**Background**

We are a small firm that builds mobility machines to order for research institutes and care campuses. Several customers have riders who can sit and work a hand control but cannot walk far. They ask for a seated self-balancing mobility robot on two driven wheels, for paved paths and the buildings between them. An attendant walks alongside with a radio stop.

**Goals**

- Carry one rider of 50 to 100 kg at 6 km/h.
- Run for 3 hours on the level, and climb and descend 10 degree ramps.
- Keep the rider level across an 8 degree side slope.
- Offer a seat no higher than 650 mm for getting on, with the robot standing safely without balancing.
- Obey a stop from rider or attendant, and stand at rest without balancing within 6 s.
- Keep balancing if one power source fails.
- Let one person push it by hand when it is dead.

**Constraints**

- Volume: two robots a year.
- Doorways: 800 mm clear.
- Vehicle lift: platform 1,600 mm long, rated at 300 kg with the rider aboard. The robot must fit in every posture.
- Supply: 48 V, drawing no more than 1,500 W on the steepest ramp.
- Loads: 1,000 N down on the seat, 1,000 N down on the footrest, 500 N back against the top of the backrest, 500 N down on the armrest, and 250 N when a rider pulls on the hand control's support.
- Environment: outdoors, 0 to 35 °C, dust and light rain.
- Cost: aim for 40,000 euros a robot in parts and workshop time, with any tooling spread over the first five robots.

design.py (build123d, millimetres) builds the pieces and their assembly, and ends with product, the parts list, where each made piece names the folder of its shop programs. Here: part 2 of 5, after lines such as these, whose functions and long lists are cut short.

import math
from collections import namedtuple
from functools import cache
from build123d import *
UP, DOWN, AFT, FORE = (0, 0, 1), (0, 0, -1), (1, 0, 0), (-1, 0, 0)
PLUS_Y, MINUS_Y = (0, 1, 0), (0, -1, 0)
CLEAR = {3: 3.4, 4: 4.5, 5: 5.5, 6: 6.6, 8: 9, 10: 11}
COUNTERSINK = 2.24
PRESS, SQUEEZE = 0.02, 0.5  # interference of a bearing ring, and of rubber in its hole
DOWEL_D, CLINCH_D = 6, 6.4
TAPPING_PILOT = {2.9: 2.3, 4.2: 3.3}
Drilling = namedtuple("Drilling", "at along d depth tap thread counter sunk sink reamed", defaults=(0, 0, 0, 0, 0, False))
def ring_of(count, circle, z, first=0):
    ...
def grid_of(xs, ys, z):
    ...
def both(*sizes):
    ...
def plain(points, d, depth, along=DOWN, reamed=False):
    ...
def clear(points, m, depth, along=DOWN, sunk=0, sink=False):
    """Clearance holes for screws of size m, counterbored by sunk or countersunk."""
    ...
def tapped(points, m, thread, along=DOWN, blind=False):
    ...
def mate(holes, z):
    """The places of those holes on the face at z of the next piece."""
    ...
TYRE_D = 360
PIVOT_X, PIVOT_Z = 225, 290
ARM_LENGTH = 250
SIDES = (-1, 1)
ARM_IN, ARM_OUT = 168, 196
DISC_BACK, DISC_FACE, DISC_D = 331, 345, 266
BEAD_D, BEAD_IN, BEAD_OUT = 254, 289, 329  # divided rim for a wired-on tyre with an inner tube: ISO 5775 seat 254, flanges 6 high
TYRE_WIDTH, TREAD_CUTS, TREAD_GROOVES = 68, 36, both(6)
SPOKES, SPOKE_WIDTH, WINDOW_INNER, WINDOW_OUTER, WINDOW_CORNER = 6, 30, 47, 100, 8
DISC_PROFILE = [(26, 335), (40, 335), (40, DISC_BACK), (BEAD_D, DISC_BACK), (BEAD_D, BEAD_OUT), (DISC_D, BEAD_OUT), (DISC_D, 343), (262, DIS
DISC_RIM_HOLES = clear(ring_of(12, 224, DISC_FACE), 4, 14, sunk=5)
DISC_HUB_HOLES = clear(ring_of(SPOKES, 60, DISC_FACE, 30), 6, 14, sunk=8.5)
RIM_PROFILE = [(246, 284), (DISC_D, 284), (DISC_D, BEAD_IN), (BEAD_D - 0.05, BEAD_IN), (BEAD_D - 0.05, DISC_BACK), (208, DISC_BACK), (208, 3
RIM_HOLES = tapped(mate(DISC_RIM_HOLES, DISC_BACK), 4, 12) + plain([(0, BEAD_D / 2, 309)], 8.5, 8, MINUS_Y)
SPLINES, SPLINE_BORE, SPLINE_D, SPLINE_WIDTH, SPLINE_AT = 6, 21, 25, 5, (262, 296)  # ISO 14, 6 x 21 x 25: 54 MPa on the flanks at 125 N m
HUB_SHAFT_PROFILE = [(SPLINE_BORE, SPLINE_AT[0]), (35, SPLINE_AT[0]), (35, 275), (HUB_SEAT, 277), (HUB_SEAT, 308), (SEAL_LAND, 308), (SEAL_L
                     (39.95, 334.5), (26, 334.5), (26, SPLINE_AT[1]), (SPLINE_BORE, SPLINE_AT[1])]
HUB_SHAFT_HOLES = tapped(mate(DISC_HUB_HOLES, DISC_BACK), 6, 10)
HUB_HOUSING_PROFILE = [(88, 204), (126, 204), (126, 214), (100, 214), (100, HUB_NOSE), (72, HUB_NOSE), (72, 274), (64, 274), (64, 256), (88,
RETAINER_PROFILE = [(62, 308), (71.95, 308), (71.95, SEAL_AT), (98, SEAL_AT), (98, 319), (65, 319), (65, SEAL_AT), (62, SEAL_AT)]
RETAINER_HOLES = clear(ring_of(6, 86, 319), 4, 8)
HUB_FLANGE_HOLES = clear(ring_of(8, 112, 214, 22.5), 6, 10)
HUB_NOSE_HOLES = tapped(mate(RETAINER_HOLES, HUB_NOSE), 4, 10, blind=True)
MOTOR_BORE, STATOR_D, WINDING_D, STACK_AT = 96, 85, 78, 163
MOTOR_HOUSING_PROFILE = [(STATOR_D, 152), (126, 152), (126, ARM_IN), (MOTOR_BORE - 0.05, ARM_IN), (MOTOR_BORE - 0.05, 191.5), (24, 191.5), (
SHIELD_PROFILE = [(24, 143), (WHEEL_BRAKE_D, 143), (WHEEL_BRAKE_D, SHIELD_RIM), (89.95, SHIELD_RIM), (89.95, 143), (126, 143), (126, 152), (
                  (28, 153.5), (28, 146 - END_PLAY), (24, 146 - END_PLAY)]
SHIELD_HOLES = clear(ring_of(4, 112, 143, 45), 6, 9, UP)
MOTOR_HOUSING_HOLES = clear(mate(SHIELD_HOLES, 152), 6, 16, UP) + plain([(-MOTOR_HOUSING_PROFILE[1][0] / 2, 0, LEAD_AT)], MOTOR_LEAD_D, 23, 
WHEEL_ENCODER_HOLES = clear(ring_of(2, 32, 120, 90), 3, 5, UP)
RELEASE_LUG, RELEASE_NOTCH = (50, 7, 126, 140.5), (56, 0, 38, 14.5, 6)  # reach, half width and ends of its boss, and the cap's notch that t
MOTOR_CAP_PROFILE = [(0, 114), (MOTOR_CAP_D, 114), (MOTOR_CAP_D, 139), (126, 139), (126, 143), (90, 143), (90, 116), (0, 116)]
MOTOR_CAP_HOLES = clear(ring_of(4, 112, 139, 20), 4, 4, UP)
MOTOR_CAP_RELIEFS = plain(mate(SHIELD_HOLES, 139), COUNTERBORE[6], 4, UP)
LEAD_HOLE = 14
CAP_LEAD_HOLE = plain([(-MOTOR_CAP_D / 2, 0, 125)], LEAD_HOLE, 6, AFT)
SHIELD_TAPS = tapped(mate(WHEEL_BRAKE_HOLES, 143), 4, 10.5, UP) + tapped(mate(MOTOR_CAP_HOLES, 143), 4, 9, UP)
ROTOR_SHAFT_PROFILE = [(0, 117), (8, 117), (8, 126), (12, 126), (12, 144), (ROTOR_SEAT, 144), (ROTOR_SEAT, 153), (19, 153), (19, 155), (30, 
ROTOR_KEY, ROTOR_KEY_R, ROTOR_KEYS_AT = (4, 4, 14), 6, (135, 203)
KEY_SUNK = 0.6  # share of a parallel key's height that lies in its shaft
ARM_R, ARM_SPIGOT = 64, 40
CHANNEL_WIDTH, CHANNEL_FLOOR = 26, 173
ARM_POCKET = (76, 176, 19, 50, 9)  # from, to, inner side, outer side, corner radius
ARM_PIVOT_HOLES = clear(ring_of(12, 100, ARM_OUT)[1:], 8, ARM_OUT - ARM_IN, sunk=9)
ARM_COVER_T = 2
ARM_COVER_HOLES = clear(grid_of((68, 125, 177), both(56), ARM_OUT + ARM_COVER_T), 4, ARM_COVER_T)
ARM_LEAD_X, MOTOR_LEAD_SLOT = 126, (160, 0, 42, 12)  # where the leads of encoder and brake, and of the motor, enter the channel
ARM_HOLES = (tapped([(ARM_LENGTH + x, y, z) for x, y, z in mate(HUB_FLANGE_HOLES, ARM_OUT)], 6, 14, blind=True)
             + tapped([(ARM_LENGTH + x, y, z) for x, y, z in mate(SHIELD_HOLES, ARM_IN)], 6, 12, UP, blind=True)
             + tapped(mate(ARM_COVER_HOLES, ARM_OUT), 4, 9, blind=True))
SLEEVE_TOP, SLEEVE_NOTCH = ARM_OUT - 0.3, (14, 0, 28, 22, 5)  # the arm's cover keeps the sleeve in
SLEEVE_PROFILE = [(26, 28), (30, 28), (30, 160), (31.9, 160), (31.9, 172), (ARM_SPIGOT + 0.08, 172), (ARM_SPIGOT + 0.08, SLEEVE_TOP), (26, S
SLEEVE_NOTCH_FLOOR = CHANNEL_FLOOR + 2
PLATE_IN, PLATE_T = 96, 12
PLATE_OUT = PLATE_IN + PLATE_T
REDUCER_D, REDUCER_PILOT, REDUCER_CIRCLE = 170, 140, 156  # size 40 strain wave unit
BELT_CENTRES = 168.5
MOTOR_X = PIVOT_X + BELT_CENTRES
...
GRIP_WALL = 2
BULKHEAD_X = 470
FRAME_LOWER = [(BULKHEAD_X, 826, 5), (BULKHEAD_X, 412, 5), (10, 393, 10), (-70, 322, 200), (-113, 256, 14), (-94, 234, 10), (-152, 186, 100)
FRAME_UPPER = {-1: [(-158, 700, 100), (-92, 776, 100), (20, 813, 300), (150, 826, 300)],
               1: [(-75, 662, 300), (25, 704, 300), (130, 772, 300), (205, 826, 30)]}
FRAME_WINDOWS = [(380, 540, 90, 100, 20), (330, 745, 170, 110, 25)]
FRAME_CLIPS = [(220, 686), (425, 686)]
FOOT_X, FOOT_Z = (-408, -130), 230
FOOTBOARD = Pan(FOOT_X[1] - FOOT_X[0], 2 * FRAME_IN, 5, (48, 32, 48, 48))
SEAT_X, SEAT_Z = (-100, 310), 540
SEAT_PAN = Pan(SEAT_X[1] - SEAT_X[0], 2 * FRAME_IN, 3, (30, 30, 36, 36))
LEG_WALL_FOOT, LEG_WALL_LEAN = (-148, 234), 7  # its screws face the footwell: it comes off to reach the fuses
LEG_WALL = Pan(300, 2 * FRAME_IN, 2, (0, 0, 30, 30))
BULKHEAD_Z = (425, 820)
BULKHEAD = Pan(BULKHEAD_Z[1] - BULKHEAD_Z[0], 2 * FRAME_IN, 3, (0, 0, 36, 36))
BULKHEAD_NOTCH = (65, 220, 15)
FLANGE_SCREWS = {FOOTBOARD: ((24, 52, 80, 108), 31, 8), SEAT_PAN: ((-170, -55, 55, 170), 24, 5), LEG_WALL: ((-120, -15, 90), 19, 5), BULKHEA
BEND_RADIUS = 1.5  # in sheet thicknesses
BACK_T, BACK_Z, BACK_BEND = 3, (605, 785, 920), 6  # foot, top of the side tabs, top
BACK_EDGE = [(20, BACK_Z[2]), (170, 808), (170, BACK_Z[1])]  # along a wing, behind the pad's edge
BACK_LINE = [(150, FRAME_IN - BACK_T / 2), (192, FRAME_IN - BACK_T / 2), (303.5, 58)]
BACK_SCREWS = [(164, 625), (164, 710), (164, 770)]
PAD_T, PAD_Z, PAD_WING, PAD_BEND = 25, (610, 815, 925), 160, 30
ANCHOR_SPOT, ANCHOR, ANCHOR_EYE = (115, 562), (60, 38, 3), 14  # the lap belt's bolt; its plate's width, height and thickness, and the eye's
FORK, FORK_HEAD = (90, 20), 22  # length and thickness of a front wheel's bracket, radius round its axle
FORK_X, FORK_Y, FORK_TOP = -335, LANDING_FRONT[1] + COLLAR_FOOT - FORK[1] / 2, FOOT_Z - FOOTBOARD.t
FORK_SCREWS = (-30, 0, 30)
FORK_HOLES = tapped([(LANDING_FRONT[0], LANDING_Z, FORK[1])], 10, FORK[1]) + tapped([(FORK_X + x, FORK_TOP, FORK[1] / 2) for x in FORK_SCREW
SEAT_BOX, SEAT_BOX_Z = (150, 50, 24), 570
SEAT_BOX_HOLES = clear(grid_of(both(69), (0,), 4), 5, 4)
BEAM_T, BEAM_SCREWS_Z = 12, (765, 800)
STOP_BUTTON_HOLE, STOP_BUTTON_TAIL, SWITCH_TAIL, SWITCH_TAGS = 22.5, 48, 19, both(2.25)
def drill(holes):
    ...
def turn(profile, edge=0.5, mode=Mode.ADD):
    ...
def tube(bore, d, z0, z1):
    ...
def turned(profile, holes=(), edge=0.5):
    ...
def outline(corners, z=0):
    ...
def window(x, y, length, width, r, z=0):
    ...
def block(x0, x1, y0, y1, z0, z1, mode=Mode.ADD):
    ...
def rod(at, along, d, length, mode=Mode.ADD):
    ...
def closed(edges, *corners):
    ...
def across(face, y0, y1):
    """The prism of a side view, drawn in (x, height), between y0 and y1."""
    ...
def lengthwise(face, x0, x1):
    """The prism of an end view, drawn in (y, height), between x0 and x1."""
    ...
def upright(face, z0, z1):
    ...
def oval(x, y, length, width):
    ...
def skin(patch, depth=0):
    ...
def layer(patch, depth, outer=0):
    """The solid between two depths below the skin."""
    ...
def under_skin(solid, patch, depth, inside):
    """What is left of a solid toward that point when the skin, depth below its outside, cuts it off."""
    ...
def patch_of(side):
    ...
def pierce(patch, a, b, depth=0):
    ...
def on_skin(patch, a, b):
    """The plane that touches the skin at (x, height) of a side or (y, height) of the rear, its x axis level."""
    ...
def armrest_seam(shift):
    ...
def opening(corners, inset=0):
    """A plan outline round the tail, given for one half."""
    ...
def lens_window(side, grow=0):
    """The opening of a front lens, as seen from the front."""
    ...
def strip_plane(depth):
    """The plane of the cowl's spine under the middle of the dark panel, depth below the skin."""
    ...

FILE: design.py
def cowl_window():
    return window(STRIP_X - 0.5, 0, round(STRIP[0] / math.hypot(1, SPINE_SLOPE)) + 4, STRIP[1] + 2, 12)


def make_cowl():
    with BuildPart() as part:
        add(layer("cowl", WALL))
        add(upright(opening(TOP_OPENING, SEAM).cut(cowl_window()).face(), COWL_FOOT, 1000), mode=Mode.INTERSECT)
    return part.part


def make_left_cowl_foot():
    """Bonded under the cowl's edge."""
    (inner, outer), top, lip = COWL_FEET_Y, FRAME_LOWER[0][1], FRAME_IN - 0.3
    section = outline([(-outer, top, 0), (-lip, top, 0), (-lip, top - COWL_FEET_LIP, 3), (-inner, top - COWL_FEET_LIP, 0), (-inner, 900, 0), (-outer, 900, 0)])
    with BuildPart() as part:
        add(under_skin(lengthwise(section, *COWL_FEET_X), "cowl", WALL + BOND, Vector(sum(COWL_FEET_X) / 2, -inner, top)))
    return part.part


def make_right_cowl_foot():
    with BuildPart() as part:
        add(mirror(make_left_cowl_foot(), Plane.XZ, mode=Mode.PRIVATE))
    return part.part


@cache
def post_seat(patch, a, b):
    """The flat seat for the cap at the end of a shell post."""
    touch, (length, width, _) = on_skin(patch, a, b), POST_HEAD
    rim = [(a + (length - width) / 2 * math.copysign(1, x) + x, b + y) for x, y, _ in ring_of(8, width, 0, 22.5)]
    return touch.offset(min(touch.to_local_coords(pierce(patch, *p, WALL)).Z for p in rim) - 0.5)


def post_foot(patch, a, b):
    if patch == "rear":
        return Plane((BULKHEAD_X, a, b), x_dir=PLUS_Y, z_dir=AFT)
    side = -1 if patch == "left" else 1
    return Plane((a, side * (FRAME_IN + FRAME_T), b), x_dir=AFT, z_dir=(0, side, 0))


def port_mouth(patch):
    return Plane(pierce(patch, *PORT, WALL), z_dir=MINUS_Y if patch == "left" else PLUS_Y)


def post(patch, a, b):
    """Pegged and screwed to the seat frame, which is then the jig on which the shell is bonded to it."""
    foot, seat = post_foot(patch, a, b), post_seat(patch, a, b)
    height = (on_skin(patch, a, b).origin - foot.origin).length
    with BuildPart() as part:
        head = Solid.extrude(seat.offset(-POST_HEAD[2]) * oval(0, 0, *POST_HEAD[:2]), seat.z_dir * 3 * POST_HEAD[2])
        add(under_skin(head, patch, WALL + BOND, seat.offset(-POST_HEAD[2] / 2).origin))
        add(Solid.make_cylinder(POST_STEM / 2, height + 30, foot).split(seat.offset(-1), keep=Keep.BOTTOM))
        add(Solid.make_cone(POST_FOOT[0] / 2, POST_STEM / 2 - 1, POST_FOOT[1], foot))
        rod(foot.offset(1).from_local_coords((POST_PEG[0], 0)), -foot.z_dir, POST_PEG[1], POST_PEG[2] + 1)
        if (a, b) == SIDE_POCKETS[3]:
            mouth = port_mouth(patch)
            floor = across(oval(PORT[0] + 12, PORT[1], 58, POST_HEAD[1] - 3), mouth.offset(-9).origin.Y, mouth.offset(40).origin.Y)
            add(under_skin(floor, patch, WALL + 2 * BOND, mouth.offset(-5).origin))
            rod(mouth.offset(5).origin, -mouth.z_dir, PORT_D, 20, Mode.SUBTRACT)
        extrude(seat * oval(0, 0, CAP[0] + 1, CAP[1] + 1), 10, mode=Mode.SUBTRACT)
        drill([Drilling(foot.offset(height + 30).origin, -foot.z_dir, CLEAR[5], height + 30, counter=12, sunk=height + 30 - POST_FLOOR)])
    return part.part


def make_left_post_a():
    return post("left", *SIDE_POCKETS[0])


def make_left_post_b():
    return post("left", *SIDE_POCKETS[1])


def make_left_post_c():
    return post("left", *SIDE_POCKETS[2])


def make_left_post_d():
    return post("left", *SIDE_POCKETS[3])


def make_right_post_a():
    return post("right", *SIDE_POCKETS[0])


def make_right_post_b():
    return post("right", *SIDE_POCKETS[1])


def make_right_post_c():
    return post("right", *SIDE_POCKETS[2])


def make_right_post_d():
    return post("right", *SIDE_POCKETS[3])


def make_rear_post_a():
    return post("rear", -REAR_POCKETS[0][0], REAR_POCKETS[0][1])


def make_rear_post_b():
    return post("rear", *REAR_POCKETS[0])


def make_rear_post_c():
    return post("rear", -REAR_POCKETS[1][0], REAR_POCKETS[1][1])


def make_rear_post_d():
    return post("rear", *REAR_POCKETS[1])


def make_screw_cap():
    with BuildPart() as part:
        with BuildSketch():
            SlotOverall(*CAP[:2])
        extrude(amount=CAP[2])
    return part.part


@cache
def lamp_seat(patch):
    """The floor of the socket behind a lens, facing outward."""
    ray = Axis((800, 0, SLOT_Z), FORE) if patch == "rear" else Axis((LENS_X[0], LENS[0] * (-1 if patch == "left" else 1), LENS[1]), AFT)
    point = skin(patch).find_intersection_points(ray)[0][0]
    return Plane(point, z_dir=-skin(patch).normal_at(point)).offset(-LAMP_BOSS[1])


def lamp_socket(patch):
    (d, floor, mouth), seat = LAMP_BOSS, lamp_seat(patch)
    rod(seat.offset(floor - WALL - 1.5).origin, -seat.z_dir, d, mouth - WALL - 1.5)
    rod(seat.origin, -seat.z_dir, LAMP[0] + 0.1, mouth, Mode.SUBTRACT)


TAIL_LENS = Plane((650, 0, SLOT_Z), x_dir=(0, 1, 1), z_dir=(0, -1, 1))  # it is printed corner to corner


def make_tail_lens():
    with BuildPart() as lens:
        add(layer("rear", WALL + BOND + LENS_T, WALL + BOND))
        add(lengthwise(oval(0, SLOT_Z, *(size + 2 * TAIL_LENS_LAP for size in SLOT)), 580, 700), mode=Mode.INTERSECT)
        lamp_socket("rear")
    with BuildPart() as part:
        add(TAIL_LENS.to_local_coords(lens.solid()))
    return part.part


def front_lens(side):
    """Let into the shell from behind, and bonded by its flange."""
    patch = patch_of(side)
    with BuildPart() as part:
        add(layer(patch, WALL + 1) & lengthwise(lens_window(side, -0.4), *LENS_X))
        add(layer(patch, WALL + BOND + LENS_T, WALL + BOND) & lengthwise(lens_window(side, LENS_LAP), *LENS_X))
        lamp_socket(patch)
    return part.part


def make_left_lens():
    return front_lens(-1)


def make_right_lens():
    return front_lens(1)


def make_stop_pod():
    """A panel of the right ledge with a collar round the stop button, by the rider's free hand and outside the seat."""
    (x, z, length, height, r), (foot, floor, rim), frame = POD_PANEL, POD_Z, FRAME_IN + FRAME_T
    with BuildPart() as part:
        add(layer("right", WALL))
        add(across(window(x, z, length - 2 * SEAM, height - 2 * SEAM, r - SEAM), RIM_Y, 400), mode=Mode.INTERSECT)
        add(under_skin(across(window(x, foot + 15, 44, 90, 4), frame, frame + 24), "right", WALL / 2, Vector(x, frame, foot - 15)))
        rod((*POD, foot), UP, POD_D, rim - foot)
        fillet(part.edges().group_by(Axis.Z)[-1], 2)
        rod((*POD, floor), UP, POD_D - 8, rim, Mode.SUBTRACT)
        rod((*POD, floor - POD_FLOOR), DOWN, 35, 80, Mode.SUBTRACT)
        drill(plain([(*POD, floor)], STOP_BUTTON_HOLE, POD_FLOOR) + plain([(*POD, floor + 2.5)], 4, POD_D, FORE)  # the second lets rain out
              + plain([(u, frame, v) for u, v in POD_SCREWS], TAPPING_PILOT[4.2], 16, PLUS_Y))
    return part.part


def armrest_screws():
    return [Drilling(p.offset(3).origin, -p.z_dir, 3.2, 10.5, counter=6.5, sunk=4.5) for p in (on_skin("left", *spot) for spot in ARMREST_SCREWS)]


def frame_bosses(spots, d, top=None):
    """Bosses that stand on the left frame's outer face, reach to that y or into the skin, and take thread-forming screws."""
    foot = -FRAME_IN - FRAME_T
    for x, z in spots:
        boss = Solid.make_cylinder(d / 2, foot - (top or -600), Plane((x, foot, z), z_dir=MINUS_Y))
        add(boss if top else under_skin(boss, "left", WALL / 2, Vector(x, foot, z)))
    drill(plain([(x, foot, z) for x, z in spots], TAPPING_PILOT[4.2], 16, MINUS_Y))


@cache
def armrest():
    """The left armrest with the turret at its front, before the seam through the turret parts it."""
    with BuildPart() as part:
        add(layer("left", WALL))
        add(across(closed(armrest_seam(SEAM / 2), (222, 900), (-320, 900), (-320, 631)), -RIM_Y, -400), mode=Mode.INTERSECT)
        rod((*TURRET, TURRET_Z[0]), UP, TURRET_D, TURRET_Z[1] - TURRET_Z[0])
        rod((*TURRET, TURRET_Z[0] - 1), UP, TURRET_D - 8, 100, Mode.SUBTRACT)
    return part.part


def make_armrest_panel():
    with BuildPart() as part:
        add(armrest())
        split(bisect_by=Plane.YZ.offset(TURRET[0] + SEAM / 2), keep=Keep.TOP)
        for x, z in ARMREST_BOSSES["panel"]:  # ribs carry the ledge
            rib = across(window(x, z + 50, ARMREST_RIB, 100, 0), -FRAME_IN - FRAME_T - 2, -400)
            add(under_skin(rib, "left", WALL * 0.6, Vector(x, -FRAME_IN, z)))
        frame_bosses(ARMREST_BOSSES["panel"], ARMREST_BOSS)
        drill(armrest_screws())
    return part.part


def make_armrest_nose():
    lug = on_skin("left", *ARMREST_SCREWS[1])
    with BuildPart() as part:
        add(armrest())
        rod((*TURRET, TURRET_Z[0] + 2), UP, TURRET_D - 5, 22)
        split(bisect_by=Plane.YZ.offset(TURRET[0] - SEAM / 2), keep=Keep.BOTTOM)
        tongue = (disc(*TURRET, TURRET_D - 8.4) & window(TURRET[0], TURRET[1] - TURRET_D / 2, 32, 44, 2)).face()
        add(upright(tongue, TURRET_Z[0] + 2, TURRET_Z[0] + 24))  # for the panel's upper screw
        extrude(lug.offset(-WALL - 0.3) * window(-8, 0, 32, 16, 2), -13)  # tongue for its lower screw
        extrude(lug.offset(-2.4) * window(-17, 0, 10, 12, 2), -6)
        frame_bosses(ARMREST_BOSSES["nose"], ARMREST_BOSS)
        drill([Drilling(h.at, h.along, TAPPING_PILOT[2.9], 23) for h in armrest_screws()])
    return part.part


def make_turret_cap():
    d, height = TURRET_CAP
    with BuildPart() as part:
        turn([(TURRET_D - 14, -10), (TURRET_D - 8.2, -10), (TURRET_D - 8.2, 0), (d, 0), (d, height), (0, height), (0, height - 3), (TURRET_D - 14, height - 3)], 0)
        fillet(part.edges().group_by(Axis.Z)[-1], 2)
    return part.part


def make_left_fairing():
    foot, top, face = -FRAME_IN - FRAME_T, FAIRING_OUTLINE[0][1], outline(FAIRING_OUTLINE)
    bodies = []
    for inset in (0, COVER_WALL):
        body = across(Face(face.outer_wire().offset_2d(-inset)) if inset else face, foot + inset, inset - FAIRING_FACE)
        bodies.append(body.fillet(FAIRING_EDGE - inset, [e for e in body.edges().group_by(Axis.Y)[0] if e.center().Z < top - 5]))
    with BuildPart() as part:
        add(bodies[0])
        y, z, bulge = -FAIRING_FACE - COVE_R, top - COVE_LIP - COVE_R, COVE_R * math.sqrt(0.5)
        cove = Edge.make_three_point_arc((0.2 - FAIRING_FACE, z), (y + bulge, z + bulge), (y, top - COVE_LIP))
        add(lengthwise(closed([cove], (y, top), (1 - FAIRING_FACE, top)), -300, 0) & upright(outline(COVE_PLAN), z - 1, top + 1))
        add(bodies[1], mode=Mode.SUBTRACT)
        frame_bosses(FAIRING_BOSSES, 12, 1 - FAIRING_FACE)
    return part.part


def make_right_fairing():
    with BuildPart() as part:
        add(mirror(make_left_fairing(), Plane.XZ, mode=Mode.PRIVATE))
    return part.part


STICK_WAY = Vector(math.cos(math.radians(STICK_RISE)), 0, math.sin(math.radians(STICK_RISE)))
STICK = Plane(STICK_AT, x_dir=PLUS_Y, z_dir=STICK_WAY)
GRIP_SCREWS = [Drilling(STICK.offset(STICK_LENGTH - 8).origin + way * 28, -way, TAPPING_PILOT[2.9], 25, counter=6.5, sunk=13) for way in (STICK.y_dir, -STICK.x_dir)]


def make_control_arm():
    face, (y0, y1) = outline(CONTROL_OUTLINE), CONTROL_Y
    with BuildPart() as part:
        add(across(face, y0, y1))
        fillet(part.edges().group_by(Axis.Y)[0] + part.edges().group_by(Axis.Y)[-1], CONTROL_EDGE)
        (low, high), blade, (x, z) = CONTROL_TAPER, y0 + CONTROL_FOOT, CONTROL_LEAD
        add(lengthwise(outline([(blade, 660, 0), (y1 + 10, 660, 0), (y1 + 10, high + 10, 0), (blade, low, 20)]), -200, 20), mode=Mode.SUBTRACT)
        add(across(Face(face.outer_wire().offset_2d(-6)), y0 + 4, y1 - 4).split(Plane.XY.offset(high + 4)), mode=Mode.SUBTRACT)
        drill(plain([(u, y0, v) for u, v in CONTROL_SCREWS], TAPPING_PILOT[4.2], 14, PLUS_Y) + plain([(x, y0, z)], CONTROL_LEAD_D, 12.5, PLUS_Y)
              + plain([(x, y0 + 7.5, z)], 9, 85, (-1, 0, 1.1)))
        rod(STICK.offset(-2).origin, -STICK_WAY, 30, 16)
        rod(STICK.offset(1).origin, -STICK_WAY, 24.1, 20, Mode.SUBTRACT)
    return part.part


GRIP_AXIS = Plane(GRIP_AT, x_dir=(math.cos(math.radians(GRIP_DIP)), 0, -math.sin(math.radians(GRIP_DIP))), z_dir=MINUS_Y)


def egg(inset):
    length, d = (size - 2 * inset for size in GRIP)
    half = closed([Edge.make_bezier(*((u * length, v * d) for u, v in GRIP_CURVE))])
    return Solid.revolve(GRIP_AXIS * Rot(-45, 0, 0) * half, 360, Axis(GRIP_AXIS.origin, GRIP_AXIS.x_dir))


def make_grip():
    """Hollow, about 35 g: its weight asks 0.02 N m of the joystick, whose spring holds 0.15."""
    (width, depth), length = GRIP_SEAM, GRIP[0]
    bosses = [Solid.make_cylinder(7.5, STICK_LENGTH + 3, STICK), *(Solid.make_cylinder(5.5, h.depth, Plane(h.at, z_dir=h.along)) for h in GRIP_SCREWS)]
    with BuildPart() as part:
        add(egg(0))
        extrude(GRIP_AXIS * outline([(-4, -15, 0), (20, -32, 2), (30, -8, 0)]), 9, both=True)  # finger rest
        add(egg(GRIP_WALL).cut(*bosses), mode=Mode.SUBTRACT)
        add(Solid.extrude(GRIP_AXIS.offset(-length) * window(12, -5, length, width, 0), GRIP_AXIS.z_dir * 2 * length) - egg(depth), mode=Mode.SUBTRACT)
        rod(STICK_AT, STICK_WAY, 9.2, STICK_LENGTH, Mode.SUBTRACT)
        drill(GRIP_SCREWS + plain([GRIP_AXIS.from_local_coords((-10, -12))], 5, 20, DOWN))  # the last lets the powder out
    return part.part


# ================================================================ lower covers
def cover_body(inset, front, bottom=0):
    sections = []
    for k, (z, crease, tail) in enumerate(COVER_ROWS):
        half, z = COVER_HALF - inset, z - bottom * (k == 0)
        sections.append(Pos(0, 0, z) * closed([Edge.make_three_point_arc((crease - inset, -half), (tail - inset, 0), (crease - inset, half))], (front, half), (front, -half)))
    return Solid.make_loft([s.outer_wire() for s in sections])


@cache
def lower_cover():
    """The whole lower cover, with the flange by which it hangs under the deck."""
    with BuildPart() as part:
        add(cover_body(0, COVER_FRONT))
        add(cover_body(COVER_WALL, COVER_FRONT - 10, 1) & upright(window(400, 0, 500, 500, 1), 0, DECK_Z - 4), mode=Mode.SUBTRACT)
        _, crease, tail = COVER_ROWS[-1]
        half = COVER_HALF - 22
        add(upright(closed([Edge.make_three_point_arc((crease - 18, -half), (tail - 26, 0), (crease - 18, half))], (200, half), (200, -half)), DECK_Z - 10, DECK_TOP), mode=Mode.SUBTRACT)
    return part.part


def deck_bosses(spots):
    for x, y in spots:
        rod((x, y, DECK_Z - 1), DOWN, 12, 17)
    drill(plain([(x, y, DECK_Z) for x, y in spots], TAPPING_PILOT[4.2], 15))


def make_left_cover():
    lap = [h.at[:2] for h in PANEL_LAP_HOLES]
    with BuildPart() as part:
        add(lower_cover())
        split(bisect_by=Plane.XZ.offset(COVER_SEAM + SEAM / 2), keep=Keep.TOP)
        block(lap[0][0] - 7, COVER_FRONT + 10, -DECK_HALF, 7 - DECK_HALF, lap[0][1] - 12, lap[-1][1] + 12)  # lap under the side panel
        drill(plain([(x, -DECK_HALF, z) for x, z in lap], TAPPING_PILOT[2.9], 7, PLUS_Y))
        deck_bosses([(x, -y) for x, y in CORNER_BOSSES])
        x, z, d = COVER_STAY
        rod((x, -PLATE_OUT - 1, z), MINUS_Y, d, COVER_HALF - PLATE_OUT - 2)
    return part.part


def make_right_cover():
    x, z, length, height, r = PORT_WELL
    floor = COVER_HALF - PORT_WELL_DEPTH
    with BuildPart() as part:
        add(mirror(make_left_cover(), Plane.XZ, mode=Mode.PRIVATE))
        add(across(window(x, z, length + 2 * COVER_WALL, height + 2 * COVER_WALL, r + COVER_WALL), floor - COVER_WALL, COVER_HALF - 1))
        add(across(window(*PORT_WELL), floor, COVER_HALF + 1), mode=Mode.SUBTRACT)
        drill([h for u, d, _ in PORTS.values() for h in plain([(u, floor, z)], d + 0.5, COVER_WALL, MINUS_Y)])
    return part.part


def make_tail_cover():
    with BuildPart() as part:
        add(lower_cover())
        block(400, 600, SEAM / 2 - COVER_SEAM, COVER_SEAM - SEAM / 2, 0, DECK_TOP, Mode.INTERSECT)
        add(lengthwise(window(0, LANDING_Z - 20, REAR_ARM_WIDTH + 6, REAR_ARM_ROOT + 46, 6), 400, 600), mode=Mode.SUBTRACT)
        deck_bosses(CENTRE_BOSSES)
    return part.part


NOSE_HOLES = clear(grid_of((NOSE_X - 40,), NOSE_SCREWS_Y, FRONT_BAR_Z), 5, 40, AFT, sunk=34)


def make_nose_cover():
    bow = Edge.make_three_point_arc(*NOSE_ARC)
    (x0, z0), (x1, z1) = NOSE_ARC[0], NOSE_ARC[-1]
    with BuildPart() as part:
        add(across(closed([bow], (x1, z0)), -NOSE_HALF, NOSE_HALF))
        fillet(part.edges().filter_by(GeomType.CIRCLE), 12)
        room = across(Face(Wire.make_circle(bow.radius - COVER_WALL, Plane(bow.arc_center))), COVER_WALL - NOSE_HALF, NOSE_HALF - COVER_WALL)
        add(room.fillet(12 - COVER_WALL, room.edges().filter_by(GeomType.CIRCLE)), mode=Mode.SUBTRACT)
        for y in NOSE_SCREWS_Y:
            add(Solid.make_cylinder(8, 40, Plane((NOSE_X, y, FRONT_BAR_Z), z_dir=FORE)) & across(Face(Wire.make_circle(bow.radius - 1, Plane(bow.arc_center))), -100, 100))
        drill(NOSE_HOLES)
    return part.part


def plate(face, t, holes=(), windows=(), z=0):
    """A flat piece: its outline, windows (x, y, length, width, corner radius) and holes."""
    with BuildPart() as part:
        extrude(Pos(0, 0, z) * face, t)
        for w in windows:
            extrude(window(*w, z), t, mode=Mode.SUBTRACT)
        if holes:
            drill(holes)
    return part.part


def make_side_panel():
    return plate(outline(PANEL_OUTLINE), PANEL_T, PANEL_LAP_HOLES + PANEL_TOP_HOLES)


# ================================================================ chassis
def tension_slots():
    return [oval(MOTOR_X + x, PIVOT_Z + y, *TENSION_SLOT) for x, y, _ in SPACER_SPOTS]


def chassis_outline():
    return outline(PLATE_OUTLINE).cut(*(window(*w) for w in PLATE_WINDOWS), disc(*PLATE_LEAD_HOLE)).face()


def disc(x, y, d):
    return Face(Wire.make_circle(d / 2, Plane((x, y, 0))))


def make_chassis_plate():
    with BuildPart() as part:
        extrude(chassis_outline().cut(*tension_slots()).face(), PLATE_T)
        rod((PIVOT_X, PIVOT_Z, 0), UP, REDUCER_PILOT, PLATE_T, Mode.SUBTRACT)
        drill(PLATE_HOLES + PLATE_EDGE_HOLES)
    return part.part


def bar(section, holes):
    with BuildPart() as part:
        Box(section[0], 2 * PLATE_IN, section[1])
        drill(holes)
    return part.part


def make_front_bar():
    return bar(FRONT_BAR, FRONT_BAR_HOLES)


def make_rear_beam():
    return bar(REAR_BEAM, REAR_BEAM_HOLES)


def make_floor():
    length = TAIL_X - NOSE_X
    return plate(window(NOSE_X + length / 2, 0, length, 2 * PLATE_OUT, 3), FLOOR_T, FLOOR_EDGE_HOLES + FLOOR_TAPS)


def make_skid():
    return plate(outline(SKID_OUTLINE), SKID_T, SKID_HOLES)


def make_battery_stop():
    return plate(window(0, 0, *BATTERY_STOP[:2], 0), BATTERY_STOP[2], BATTERY_STOP_HOLES)

def make_front_plate():
    low, step, high = FRONT_PLATE_Z
    half = [(PLATE_IN - 1, low, 4), (PLATE_IN - 1, step, 2), (PLATE_OUT + 2, step, 4), (PLATE_OUT + 2, high, 4)]
    face = outline(half + [(-y, z, r) for y, z, r in half[::-1]]).cut(*(disc(*p, PLATE_LEAD_HOLE[2]) for p in FRONT_LEADS)).face()
    return plate(face, FRONT_PLATE_T, FRONT_PLATE_HOLES + FRONT_PLATE_TAPS, [(*u[:2], length + 1, width + 1, 3) for u, (length, width) in FUSE_LIDS.items()])


def make_rear_plate():
    low, high = REAR_PLATE_Z
    return plate(window(0, (low + high) / 2, 2 * PLATE_OUT + 4, high - low, 4), REAR_PLATE_T, REAR_PLATE_HOLES + TENSION_HOLES + REAR_PLATE_TAPS, REAR_PLATE_WINDOWS)


def deck_outline():
    x, y = DECK_OUTLINE[-1]
    face = closed([Edge.make_three_point_arc((x, -y), (DECK_TAIL, 0), (x, y))], *DECK_OUTLINE[-2::-1], *((x, -y) for x, y in DECK_OUTLINE[:-1]))
    return face.cut(*(window(*w) for w in DECK_WINDOWS)).face()


def bracket_slots():
    return [Pos(h.at) * Rot(0, 0, 90) * oval(0, 0, *BRACKET_SLOT) for h in DECK_BRACKET_HOLES]


def make_deck():
    with BuildPart() as part:
        extrude(deck_outline().cut(*bracket_slots()).face(), DECK_T)
        add([upright(window(*seat), RAIL_Z - DECK_Z, DECK_T) for seat in RAIL_SEATS], mode=Mode.SUBTRACT)
        drill(DECK_PLATE_HOLES + DECK_HEAD_HOLES + DECK_COVER_HOLES + SUPPORT_DOWEL_HOLES + DECK_TAPS + DECK_EDGE_TAPS)
    return part.part


def make_deck_hatch():
    x, y, length, width, _ = HATCH
    return plate(window(x, y, length + 2 * HATCH_LAP, width + 2 * HATCH_LAP, HATCH_LAP), HATCH_T, HATCH_HOLES)


def rear_arm_outline():
    nose = Edge.make_three_point_arc((REAR_ARM_LENGTH, -REAR_ARM_END), (REAR_ARM_LENGTH + REAR_ARM_END, 0), (REAR_ARM_LENGTH, REAR_ARM_END))
    return closed([nose], (0, REAR_ARM_ROOT / 2), (0, -REAR_ARM_ROOT / 2))


def rear_arm_window():
    return oval(REAR_ARM_WINDOW[0], 0, *REAR_ARM_WINDOW[1:])


def make_rear_arm():
    with BuildPart() as part:
        extrude(rear_arm_outline() - rear_arm_window(), REAR_ARM_WIDTH / 2, both=True)
        with Locations((REAR_ARM_LENGTH, 0, 0)):
            Hole(REAR_AXLE_D / 2)
        drill(REAR_ARM_HOLES + REAR_AXLE_SCREW)
    return part.part


def make_rear_axle():
    return turned(REAR_AXLE_PROFILE, REAR_AXLE_HOLES)


def make_small_hub():
    return turned(SMALL_HUB_PROFILE, SMALL_HUB_HOLES + SMALL_HUB_VENTS)


def make_inner_spacer():
    return turned(INNER_SPACER_PROFILE)


def make_axle_collar():
    return turned(COLLAR_PROFILE)


def make_stop_post():
    return turned(STOP_POST_PROFILE, STOP_POST_HOLES)


def make_motor_spacer():
    return turned(SPACER_PROFILE)


def motor_plate_outline():
    length = MOTOR_PLATE_TONGUE + MOTOR_PLATE / 2
    return window(length / 2 - MOTOR_PLATE_TONGUE, 0, length, MOTOR_PLATE, MOTOR_PLATE_CORNER).cut(disc(-BELT_CENTRES, 0, BRAKE_ROOM)).face()


def make_motor_plate():
    return plate(motor_plate_outline() - disc(0, 0, ARM_MOTOR[1]), MOTOR_PLATE_T, MOTOR_PLATE_HOLES, z=MOTOR_FACE - MOTOR_PLATE_T)


def belt_loop(large, small):
    """The outline round circles of those radii on the pivot's axis and on the motor's."""
    u = (large - small) / BELT_CENTRES
    v = math.sqrt(1 - u * u)
    ends = [Edge.make_three_point_arc((large * u, large * v), (-large, 0), (large * u, -large * v)),
            Edge.make_three_point_arc((BELT_CENTRES + small * u, -small * v), (BELT_CENTRES + small, 0), (BELT_CENTRES + small * u, small * v))]
    return closed([ends[0], Edge.make_line(ends[0] @ 1, ends[1] @ 0), ends[1]])


def make_belt_guard():
    (width, t), rim = GUARD_EAR, MOTOR_FACE - MOTOR_PLATE_T
    with BuildPart() as part:
        add(upright(belt_loop(*GUARD_RADII), GUARD_IN, rim))
        fillet(part.edges().group_by(Axis.Z)[0], GUARD_WALL)
        with BuildSketch(Plane.XY.offset(rim)):
            for x, y in GUARD_SPOTS[1::2]:
                with Locations((BELT_CENTRES + x, 0)):
                    SlotCenterToCenter(2 * y, width, 90)
        extrude(amount=-t)
        add(upright(belt_loop(*(r - GUARD_WALL for r in GUARD_RADII)), GUARD_IN + GUARD_WALL, rim), mode=Mode.SUBTRACT)
        drill(GUARD_HOLES + plain([(0, 0, GUARD_IN)], SLEEVE_PROFILE[1][0] + 4, GUARD_WALL, UP))
    return part.part


def make_board():
    return plate(window(0, 0, *BOARD[:2], BOARD_CORNER), BOARD[2], BOARD_HOLES)


# ================================================================ swing arm and wheel
def arm_outline():
    return oval(ARM_LENGTH / 2, 0, ARM_LENGTH + 2 * ARM_R, 2 * ARM_R)


def arm_channel():
    return oval(ARM_LENGTH / 2, 0, ARM_LENGTH + CHANNEL_WIDTH, CHANNEL_WIDTH)


def arm_pockets():
    x0, x1, inner, outer, r = ARM_POCKET
    return [window((x0 + x1) / 2, y, x1 - x0, outer - inner, r) for y in both((inner + outer) / 2)]


ARM_LEAD_HOLE = plain([(ARM_LEAD_X, 0, CHANNEL_FLOOR)], LEAD_HOLE, CHANNEL_FLOOR - ARM_IN)


def make_swing_arm():
    with BuildPart() as part:
        add(upright(arm_outline(), ARM_IN, ARM_OUT))
        rod((0, 0, ARM_IN), UP, ARM_SPIGOT, ARM_OUT - ARM_IN, Mode.SUBTRACT)
        rod((ARM_LENGTH, 0, ARM_IN), UP, MOTOR_BORE, ARM_OUT - ARM_IN, Mode.SUBTRACT)
        add([upright(f, CHANNEL_FLOOR, ARM_OUT) for f in (arm_channel(), *arm_pockets())], mode=Mode.SUBTRACT)
        add(upright(oval(*MOTOR_LEAD_SLOT), ARM_IN, CHANNEL_FLOOR), mode=Mode.SUBTRACT)
        drill(ARM_PIVOT_HOLES + ARM_HOLES + ARM_LEAD_HOLE)
    return part.part


def make_arm_cover():
    end = ARM_LENGTH - ARM_R - 1
    face = closed([Edge.make_three_point_arc((0, ARM_R), (-ARM_R, 0), (0, -ARM_R))], (end, -ARM_R), (end, ARM_R))
    return plate(face, ARM_COVER_T, ARM_COVER_HOLES, z=ARM_OUT)


def make_cable_sleeve():
    with BuildPart() as part:
        turn(SLEEVE_PROFILE)
        add(upright(window(*SLEEVE_NOTCH), SLEEVE_NOTCH_FLOOR, ARM_OUT), mode=Mode.SUBTRACT)
    return part.part


def make_motor_housing():
    return turned(MOTOR_HOUSING_PROFILE, MOTOR_HOUSING_HOLES)


def make_end_shield():
    return turned(SHIELD_PROFILE, SHIELD_HOLES + SHIELD_TAPS)


RELEASE_NOTCH_FLOOR = RELEASE_LUG[2] - 0.25


def make_motor_cap():
    with BuildPart() as part:
        turn(MOTOR_CAP_PROFILE)
        add(upright(window(*RELEASE_NOTCH), RELEASE_NOTCH_FLOOR, ARM_IN), mode=Mode.SUBTRACT)
        drill(MOTOR_CAP_HOLES + MOTOR_CAP_RELIEFS + CAP_LEAD_HOLE)
    return part.part


def keyseat(key, radius, z):
    """A parallel key of (width, height, length), sunk into a shaft along z."""
    width, height, length = key
    return Solid.extrude(Plane((radius - KEY_SUNK * height, 0, z), x_dir=UP, z_dir=AFT) * oval(0, 0, length, width), (height, 0, 0))


def make_rotor_shaft():
    with BuildPart() as part:
        turn(ROTOR_SHAFT_PROFILE)
        add([keyseat(ROTOR_KEY, ROTOR_KEY_R, z) for z in ROTOR_KEYS_AT], mode=Mode.SUBTRACT)
    return part.part


def make_hub_housing():
    return turned(HUB_HOUSING_PROFILE, HUB_FLANGE_HOLES + HUB_NOSE_HOLES)


def make_seal_retainer():
    return turned(RETAINER_PROFILE, RETAINER_HOLES)


def splines(play, z0, z1, mode=Mode.ADD):
    width = SPLINE_WIDTH - play
    tooth = Solid.make_box(SPLINE_D / 2 - 5 * play, width, z1 - z0, Plane((0, -width / 2, z0)))
    add([Rot(0, 0, 360 * k / SPLINES) * tooth for k in range(SPLINES)], mode=mode)


def make_hub_shaft():
    with BuildPart() as part:
        turn(HUB_SHAFT_PROFILE)
        splines(0, *SPLINE_AT, Mode.SUBTRACT)
        drill(HUB_SHAFT_HOLES)
    return part.part


def wheel_window():
    """The window between the two spokes that stand either side of the x axis."""
    apex, reach = SPOKE_WIDTH / 2 / math.sin(math.pi / SPOKES), 2 * WINDOW_OUTER
    wedge = outline([(apex, 0, 0), *((apex + reach, y, 0) for y in both(reach * math.tan(math.pi / SPOKES)))])
    face = (wedge & disc(0, 0, 2 * WINDOW_OUTER)).face().cut(window(0, 0, 2 * WINDOW_INNER, reach, 1)).face()
    return face.fillet_2d(WINDOW_CORNER, face.vertices())


def make_wheel_disc():
    with BuildPart() as part:
        turn(DISC_PROFILE)
        add([Rot(0, 0, 30 + 360 * k / SPOKES) * upright(wheel_window(), BEAD_OUT, DISC_FACE) for k in range(SPOKES)], mode=Mode.SUBTRACT)
        drill(DISC_RIM_HOLES + DISC_HUB_HOLES)
    return part.part


def make_rim():
    return turned(RIM_PROFILE, RIM_HOLES)


# ================================================================ slider and seat frame
def shim_slots():
    return [oval(0, y, 2 * SUPPORT_ROWS[1][1] + CLEAR[6], CLEAR[6]) for y in SUPPORT_SCREWS_Y]


def make_support_shim():
    return plate(window(0, 0, *SHIM[:2], 0).cut(*shim_slots()).face(), SHIM[2])


def make_riser():
    with BuildPart() as part:
        Box(*RISER, align=(Align.CENTER, Align.CENTER, Align.MIN))
        drill(RISER_HOLES)
    return part.part


def nut_bracket_outline():
    (width, under, _), top = NUT_BRACKET, CARRIAGE_Z - SCREW_Z
    return outline([(-width / 2, -under, 8), (width / 2, -under, 8), (width / 2, top, 0), (-width / 2, top, 0)])


def make_nut_bracket():
    return plate(nut_bracket_outline() - disc(0, 0, NUT_D), NUT_BRACKET[2], NUT_BRACKET_TAPS)


def motor_bracket_outline():
    (width, height, _), foot = MOTOR_BRACKET, DECK_TOP - SCREW_Z
    return outline([(-width / 2, foot, 0), (width / 2, foot, 0), (width / 2, foot + height, 8), (-width / 2, foot + height, 8)])


def make_motor_bracket():
    return plate(motor_bracket_outline() - disc(0, 0, SLIDER_MOTOR[1]), MOTOR_BRACKET[2], MOTOR_BRACKET_HOLES)


def make_slider_guard():
    (x0, x1), (width, t) = HOOD_X, GUARD_EAR
    arch = lambda r: outline([(SLIDER_MOTOR_Y - r, DECK_TOP, 0), (r, DECK_TOP, 0), (r, SCREW_Z + r, r - 1), (SLIDER_MOTOR_Y - r, SCREW_Z + r, r - 1)])
    with BuildPart() as part:
        add(lengthwise(arch(HOOD_R), x0, x1))
        with BuildSketch(Plane.XY.offset(DECK_TOP)), Locations((HOOD_HOLES[0].at[0], SLIDER_MOTOR_Y / 2)):
            SlotCenterToCenter(HOOD_HOLES[1].at[1] - HOOD_HOLES[0].at[1], width, 90)
        extrude(amount=t)
        add(lengthwise(arch(HOOD_R - GUARD_WALL), x0 + GUARD_WALL, x1), mode=Mode.SUBTRACT)
        add(lengthwise(window(SLIDER_MOTOR_Y, SCREW_Z, MOTOR_BRACKET[0] + 5, 2 * MOTOR_BRACKET[1], 0), x1 - MOTOR_BRACKET[2] - 0.5, x1), mode=Mode.SUBTRACT)
        drill(HOOD_HOLES)
    return part.part


def make_carriage():
    (front, a), (b, c), tip, tail = *TENONS, FRAME_IN + FRAME_T, CARRIAGE_X[1]
    half = [(front, tip, 1), (a, tip, 1), (a, FRAME_IN, 0), (b, FRAME_IN, 0), (b, tip, 1), (c, tip, 1), (c, CARRIAGE_TAIL, 10), (tail, CARRIAGE_TAIL, 5)]
    return plate(outline([(x, -y, r) for x, y, r in half] + half[::-1]), CARRIAGE_T,
                 CARRIAGE_BLOCK_HOLES + CARRIAGE_NUT_HOLES + BLOCK_DOWEL_HOLES + CARRIAGE_CHAIN_TAPS + CARRIAGE_EDGE_HOLES, CARRIAGE_WINDOWS)


LEAN = Vector(math.sin(math.radians(LEG_WALL_LEAN)), 0, math.cos(math.radians(LEG_WALL_LEAN)))
PAN_PLANES = {FOOTBOARD: Plane((sum(FOOT_X) / 2, 0, FOOT_Z), x_dir=AFT, z_dir=DOWN),
              SEAT_PAN: Plane((sum(SEAT_X) / 2, 0, SEAT_Z), x_dir=AFT, z_dir=DOWN),
              LEG_WALL: Plane(Vector(LEG_WALL_FOOT[0], 0, LEG_WALL_FOOT[1]) + LEAN * (LEG_WALL.length / 2), x_dir=LEAN, z_dir=(-LEAN.Z, 0, LEAN.X)),
              BULKHEAD: Plane((BULKHEAD_X, 0, sum(BULKHEAD_Z) / 2), x_dir=UP, z_dir=FORE)}
FOOTBOARD_HOLES = clear(grid_of([FORK_X + x - sum(FOOT_X) / 2 for x in FORK_SCREWS], both(FORK_Y), 0), 5, FOOTBOARD.t, UP, sink=True)
CLINCH_SPOTS = [(z, s * y) for y, z in REAR_POCKETS for s in SIDES] + [(SEAT_BOX_Z, h.at[0]) for h in SEAT_BOX_HOLES]
CLINCH_HOLES = plain([(z - sum(BULKHEAD_Z) / 2, y, BULKHEAD.t) for z, y in CLINCH_SPOTS], CLINCH_D, BULKHEAD.t)
BULKHEAD_PEG_HOLES = plain([(z - sum(BULKHEAD_Z) / 2, s * y + POST_PEG[0], BULKHEAD.t) for y, z in REAR_POCKETS for s in SIDES], POST_PEG[1] + 0.3, BULKHEAD.t)
BULKHEAD_BEAM_HOLES = clear([(z - sum(BULKHEAD_Z) / 2, 0, BULKHEAD.t) for z in BEAM_SCREWS_Z], 5, BULKHEAD.t)


def flange_holes(p):
    places, depth, m = FLANGE_SCREWS[p]
    return [h for s in SIDES for h in clear(grid_of(places, (s * (p.width / 2 - p.t),), depth), m, p.t, (0, s, 0))]


def pan_spans(p):
    """Half the flat web's length and width, and half the length of the end flanges and of the side flanges."""
    bend, boxed = (1 + BEND_RADIUS) * p.t, bool(p.flanges[0])
    x, y = p.length / 2 - bend * boxed, p.width / 2 - bend
    return x, y, y - p.t, x - p.t * boxed


def pan_web(p):
    x, y, end, side = pan_spans(p)
    web = outline([(-side, -y, 0), (side, -y, 0), (side, y, 0), (-side, y, 0)])
    if p.flanges[0]:
        web += outline([(-x, -end, 0), (x, -end, 0), (x, end, 0), (-x, end, 0)])
    return web - window(-p.length / 2, 0, 2 * BULKHEAD_NOTCH[0], *BULKHEAD_NOTCH[1:]) if p == BULKHEAD else web


def pan(p, holes=()):
    """A folded sheet: the web's outside lies on z = 0 and its flanges stand up."""
    x, y, end, side = pan_spans(p)
    r, h = BEND_RADIUS * p.t, math.sqrt(0.5)
    with BuildPart() as part:
        extrude(pan_web(p), p.t, dir=UP)
        for height, way, root, half in zip(p.flanges, (FORE, AFT, MINUS_Y, PLUS_Y), (x, x, y, y), (end, end, side, side)):
            if height:
                with BuildSketch(Plane(Vector(way) * root, x_dir=way, z_dir=Vector(way).cross(Vector(UP)))):
                    with BuildLine():
                        outer = ThreePointArc((0, 0), ((r + p.t) * h, (r + p.t) * (1 - h)), (r + p.t, r + p.t))
                        inner = ThreePointArc((r, r + p.t), (r * h, r + p.t - r * h), (0, p.t))
                        Polyline(outer @ 1, (r + p.t, height), (r, height), inner @ 0)
                        Line(inner @ 1, outer @ 0)
                    make_face()
                extrude(amount=half, both=True)
        drill([*flange_holes(p), *holes])
    return part.part


def make_footboard():
    return pan(FOOTBOARD, FOOTBOARD_HOLES)


SEAT_CLINCH_HOLES = [h._replace(d=CLINCH_D) for h in flange_holes(SEAT_PAN)]


def make_seat_pan():
    return pan(SEAT_PAN, SEAT_CLINCH_HOLES)


def make_leg_wall():
    return pan(LEG_WALL)


def make_bulkhead():
    return pan(BULKHEAD, CLINCH_HOLES + BULKHEAD_PEG_HOLES + BULKHEAD_BEAM_HOLES)


def flange_spots(p):
    """Where a pan's screws meet the side frames."""
    places, depth, _ = FLANGE_SCREWS[p]
    return [(v.X, v.Z) for v in (PAN_PLANES[p].from_local_coords((u, 0, depth)) for u in places)]


def frame_holes(side):
    """Holes of a side frame: the clear ones, and the tapped ones."""
    spots = lambda points: [(x, z, FRAME_T) for x, z in points]
    through = clear(spots([(x, CARRIAGE_Z + CARRIAGE_T / 2) for x in CARRIAGE_SCREWS_X] + flange_spots(SEAT_PAN)), 5, FRAME_T) + clear(spots(FAIRING_BOSSES), 4, FRAME_T)
    through += clear(spots(flange_spots(FOOTBOARD) + [ANCHOR_SPOT]), 8, FRAME_T) + plain(spots((x + POST_PEG[0], z) for x, z in SIDE_POCKETS), POST_PEG[1] + 0.3, FRAME_T)
    threads = tapped(spots(SIDE_POCKETS + BACK_SCREWS + flange_spots(LEG_WALL) + flange_spots(BULKHEAD)), 5, FRAME_T) + tapped(spots(FRAME_CLIPS), 4, FRAME_T)
    if side < 0:
        through += clear(spots(ARMREST_BOSSES["nose"] + ARMREST_BOSSES["panel"] + CONTROL_SCREWS), 4, FRAME_T) + plain(spots([CONTROL_LEAD]), CONTROL_LEAD_D, FRAME_T)
    else:
        through += clear(spots(POD_SCREWS), 4, FRAME_T)
    return through, threads


def side_frame(side):
    mortises = [((a + b) / 2, CARRIAGE_Z + CARRIAGE_T / 2, b - a + 2 * TENON_PLAY, CARRIAGE_T + TENON_PLAY, 0) for a, b in TENONS]
    return plate(outline(FRAME_LOWER + FRAME_UPPER[side]), FRAME_T, sum(frame_holes(side), []), FRAME_WINDOWS + mortises)


def make_left_frame():
    return side_frame(-1)


def make_right_frame():
    return side_frame(1)


def bent_strip(line, t, radius):
    """The section of a strip of thickness t, bent to that inside radius along a middle line."""
    points, edges = [Vector(*p) for p in line], []
    normals = [Vector((a - b).Y, (b - a).X).normalized() for a, b in zip(points, points[1:])]
    for hand in (1, -1):
        run = [(*(points[0] + normals[0] * hand * t / 2),)[:2] + (0,)]
        for p, m, n in zip(points[1:], normals, normals[1:]):
            q = p + (m + n) / (1 + m.dot(n)) * hand * t / 2
            run.append((q.X, q.Y, radius + t * (m.cross(n).Z * hand < 0)))
        edges += (run + [(*(points[-1] + normals[-1] * hand * t / 2),)[:2] + (0,)])[::hand]
    return outline(edges)


BACK_PATH = [(x, -y) for x, y in BACK_LINE] + BACK_LINE[::-1]
BACK_HOLES = [h for s in SIDES for h in clear([(x, s * (FRAME_IN - BACK_T), z) for x, z in BACK_SCREWS], 5, BACK_T, (0, s, 0))]
WING = (Vector(*BACK_LINE[1]) - Vector(*BACK_LINE[2])).normalized()
PAD_OFFSET = (BACK_T + PAD_T) / 2
PAD_CORNER = Vector(*BACK_LINE[2]) + Vector(-1, WING.X / (1 + WING.Y)) * PAD_OFFSET
PAD_PATH = [(p.X, s * p.Y) for s in SIDES for p in (PAD_CORNER, PAD_CORNER + WING * PAD_WING)[::s]]
PAD_SHOULDER = 20


def wing_plane(corner, side):
    way = Vector(WING.X, side * WING.Y)
    return Plane((corner.X, side * corner.Y, 0), x_dir=way, z_dir=way.cross(Vector(UP)))


def make_back_plate():
    low, tab, top = BACK_Z
    with BuildPart() as part:
        add(upright(bent_strip(BACK_PATH, BACK_T, BACK_BEND), low, top))
        for s in SIDES:
            extrude(wing_plane(Vector(*BACK_LINE[2]), s) * outline([(*p, 0) for p in (*BACK_EDGE, (260, tab), (260, top + 5))]), 45, both=True, mode=Mode.SUBTRACT)
        drill(BACK_HOLES)
    return part.part


def make_back_pad():
    low, side, top = PAD_Z
    with BuildPart() as part:
        add(upright(bent_strip(PAD_PATH, PAD_T, PAD_BEND), low, top))
        for s in SIDES:
            extrude(wing_plane(PAD_CORNER, s) * outline([(PAD_SHOULDER, top, 0), (PAD_WING, side, 0), (PAD_WING + 5, top + 5, 0)]), PAD_T, both=True, mode=Mode.SUBTRACT)
    return part.part

def fork_outline():
    x, half = LANDING_FRONT[0], FORK[0] / 2
    foot = Edge.make_three_point_arc((x - FORK_HEAD, LANDING_Z), (x, LANDING_Z - FORK_HEAD), (x + FORK_HEAD, LANDING_Z))
    return closed([foot], (FORK_X + half, FORK_TOP - 20), (FORK_X + half, FORK_TOP), (x - FORK_HEAD, FORK_TOP))


def make_wheel_bracket():
    return plate(fork_outline(), FORK[1], FORK_HOLES)


BEAM_DEPTH = WALL + BOND + COWL_FRAME[2]


def under_spine(along, depth):
    p = strip_plane(BEAM_DEPTH + depth).from_local_coords((along, 0, 0))
    return p.X, p.Z


BEAM_HOLES = (tapped([(BULKHEAD_X, z, BEAM_T / 2) for z in BEAM_SCREWS_Z], 5, 13, AFT, blind=True)
              + tapped([(*under_spine(u, 0), BEAM_T / 2) for u in STRIP_SCREWS], 4, 12, tuple(Vector(-SPINE_SLOPE, -1).normalized()), blind=True))
STRIP_HOLES = clear(grid_of(STRIP_SCREWS, (0,), STRIP[2]), 4, STRIP[2])


def make_spine_beam():
    fore, aft = STRIP_SCREWS
    corners = [(BULKHEAD_X, BEAM_SCREWS_Z[0] - 14, 0), (BULKHEAD_X + 26, BEAM_SCREWS_Z[0] - 14, 8), (*under_spine(aft + 14, 0), 2), (*under_spine(aft - 14, 0), 2), (*under_spine(aft - 14, 42), 8),
               (*under_spine(fore + 14, 42), 8), (*under_spine(fore + 14, 0), 2), (*under_spine(fore - 14, 0), 2), (*under_spine(fore - 14, 62), 12), (BULKHEAD_X, BULKHEAD_Z[1] + 16, 8)]
    return plate(outline(corners), BEAM_T, BEAM_HOLES)


def make_cowl_frame():
    length, width, t = COWL_FRAME
    return plate(window(COWL_FRAME_AT, 0, length, width, 6), t, STRIP_HOLES, [((STRIP_SWITCHES[0] + STRIP_VENTS[-1]) / 2 - 4, 0, 76, STRIP_VENT[1] + 2, 4)])


def make_switch_panel():
    return plate(window(0, 0, *STRIP[:2], 12), STRIP[2], STRIP_HOLES + plain(grid_of(STRIP_SWITCHES, (0,), STRIP[2]), 7.1, STRIP[2]), [(u, 0, *STRIP_VENT) for u in STRIP_VENTS])


CAP_HEADS = {3: (5.5, 2.5), 4: (7, 3), 5: (8.5, 4), 6: (10, 5), 8: (13, 6), 10: (16, 8)}  # head, key
BUTTON_HEADS = {3: (5.7, 2), 4: (7.6, 2.5), 5: (9.5, 3), 6: (10.5, 4), 8: (14, 5)}
LOCK_NUTS = {5: (8, 4.7, 6.2), 8: (13, 6.8, 9.2)}  # flats, height of the hexagon, height
TAPPING_HEADS = {2.9: (5.5, 2.4), 4.2: (8, 3.5)}


def socket(z, key, depth):
    extrude(Face(Wire.make_polygon(ring_of(6, key / math.cos(math.pi / 6), z))), -depth, mode=Mode.SUBTRACT)


@cache
def make_screw(designation):
    kind, size = designation.split()
    d, length = (float(v) for v in size.lstrip("M").split("x"))
    tip = min(0.12 * d, 0.6)
    shank = [(0, -length), (d - 2 * tip, -length), (d, tip - length)]
    with BuildPart() as part:
        if kind == "ISO4762":
            head, key = CAP_HEADS[d]
            turn([*shank, (d, 0), (head, 0), (head, 0.9 * d), (0.9 * head, d), (0, d)], 0)
            socket(d, key, 0.55 * d)
        elif kind == "ISO7380":
            head, key = BUTTON_HEADS[d]
            turn([*shank, (d, 0), (head, 0), (head, 0.08 * d), (0.9 * head, 0.22 * d), (0.7 * head, 0.41 * d), (0.42 * head, 0.55 * d), (0, 0.55 * d)], 0)
            socket(0.55 * d, key, 0.33 * d)
        elif kind == "ISO10642":
            turn([*shank, (d, -0.62 * d), (COUNTERSINK * d, 0), (0, 0)], 0)
            socket(0, 0.6 * d, 0.44 * d)
        elif kind == "ISO4026":
            turn([*shank, (d, 0), (0, 0)], 0)
            socket(0, d / 2, 0.39 * length)
        else:
            head, height = TAPPING_HEADS[d]
            turn([(0, -length), (0.2 * d, -length), (d, 0.8 * d - length), (d, 0), (head, 0), (head, 0.58 * height), (0.65 * head, height), (0, height)], 0)
            socket(height, d / 2, height / 2)
    return part.part


def make_lock_nut(m):
    flats, hexagon, height = LOCK_NUTS[m]
    with BuildPart() as part:
        with BuildSketch():
            RegularPolygon(flats / 2, 6, major_radius=False)
        extrude(amount=hexagon)
        turn([(m, hexagon), (0.94 * flats, hexagon), (0.8 * flats, height), (m, height)], 0)
        Hole(m / 2)
    return part.part


def make_dowel(length):
    return turned(tube(0, DOWEL_D, 0, length), edge=0.6)


def make_clinch_nut():
    return turned([(5, -0.9), (CLINCH_D, -0.9), (CLINCH_D, 0), (8.7, 0), (8.7, 2), (5, 2)], edge=0)


def make_shoulder_screw():
    with BuildPart() as part:
        turn([(0, -SHOULDER - 16), (10, -SHOULDER - 16), (10, -SHOULDER), (11.97, -SHOULDER), (11.97, 0), (18, 0), (18, 9), (0, 9)])
        socket(9, 6, 5)
    return part.part


def make_inner_ring(bore, d, width):
    return turned(tube(bore, bore + 0.32 * (d - bore), 0, width), edge=0.3)


def make_outer_ring(bore, d, width):
    race, lip = bore + 0.32 * (d - bore), bore + 0.68 * (d - bore)
    return turned([(race, 0.3), (lip, 0.3), (lip, 0), (d, 0), (d, width), (lip, width), (lip, width - 0.3), (race, width - 0.3)], edge=0.3)


def make_small_tyre():
    r, half = LANDING_D / 2, LANDING_WIDTH / 2
    with BuildPart() as part:
        section = outline([(44, -13, 0), (48, -13, 0), (48, -HALF_WIDTH, 0), (53, -half, 8), (r, -half, 13), (r, half, 13), (53, half, 8), (48, HALF_WIDTH, 0), (48, 13, 0), (44, 13, 0)])
        revolve(Plane.XZ * section, Axis.Z)
    return part.part


def make_tyre():
    seat, flange, crown, middle, half = BEAD_D / 2 - 2 * SQUEEZE, DISC_D / 2, TYRE_D / 2, (BEAD_IN + BEAD_OUT) / 2, TYRE_WIDTH / 2
    bead = (BEAD_OUT - BEAD_IN) / 2
    side = [(seat, bead - 7, 0), (seat, bead, 0), (flange + 0.5, bead, 0), (flange + 2, half, 10), (crown, half, 29)]
    room = [(crown - 8, half - 5, 24), (flange + 7, half - 5, 5), (flange + 4, bead - 7, 0)]
    section = [(r, -z, c) for r, z, c in side] + side[::-1] + room[::-1] + [(r, -z, c) for r, z, c in room]
    with BuildPart() as part:
        revolve(Plane.XZ.shift_origin((0, 0, middle)) * outline(section), Axis.Z)
        cuts = [Rot(0, 0, 360 * (k + (s + 1) / 4) / TREAD_CUTS) * Pos(crown - 3, 0, middle + s * 17) * Rot(0, -s * 25, 0) * Solid.make_box(10, 2, 18, Plane((-3, -1, -9))) for k in range(TREAD_CUTS) for s in SIDES]
        add(cuts, mode=Mode.SUBTRACT)
        for z in TREAD_GROOVES:
            turn(tube(TYRE_D - 5, TYRE_D + 2, middle + z - 1, middle + z + 1), 0, Mode.SUBTRACT)
        for z in both(half):  # the rib round each wall
            turn(tube(2 * flange + 26, 2 * flange + 30, middle + z - 0.8, middle + z + 0.8), 0)
    return part.part


def make_valve():
    return turned([(2, -3), (13, -3), (13, 0), (8.5 + 2 * SQUEEZE, 0), (8.5 + 2 * SQUEEZE, 5), (11, 5), (7.5, 20), (0, 20), (0, 16), (2, 16)], edge=0)


def keyed(profile, key, radius, z0, z1, holes=()):
    """A hub with a keyway for that key through it."""
    with BuildPart() as part:
        turn(profile)
        block(0, radius + (1 - KEY_SUNK) * key[1] + 0.2, -key[0] / 2, key[0] / 2, z0, z1, Mode.SUBTRACT)
        if holes:
            drill(holes)
    return part.part


def with_key(profile, key, radius, z, mode=Mode.ADD):
    with BuildPart() as part:
        turn(profile)
        add(keyseat(key, radius, z), mode=mode)
    return part.part


def make_key(key):
    with BuildPart() as part:
        add(keyseat(key, 0, 0))
    return part.part


WHEEL_BRAKE_TAPS = tapped(mate(WHEEL_ENCODER_HOLES, 125), 3, 8, UP, blind=True)
ARM_KEY, ARM_KEY_AT = (14, 6, 50), 61  # DIN 6885-3, the low form for a hollow shaft of 45
MOTOR_KEYS, SCREW_KEY, SCREW_END = {ARM_MOTOR: (6, 6, 24), SLIDER_MOTOR: (5, 5, 20)}, (3, 3, 12), 10
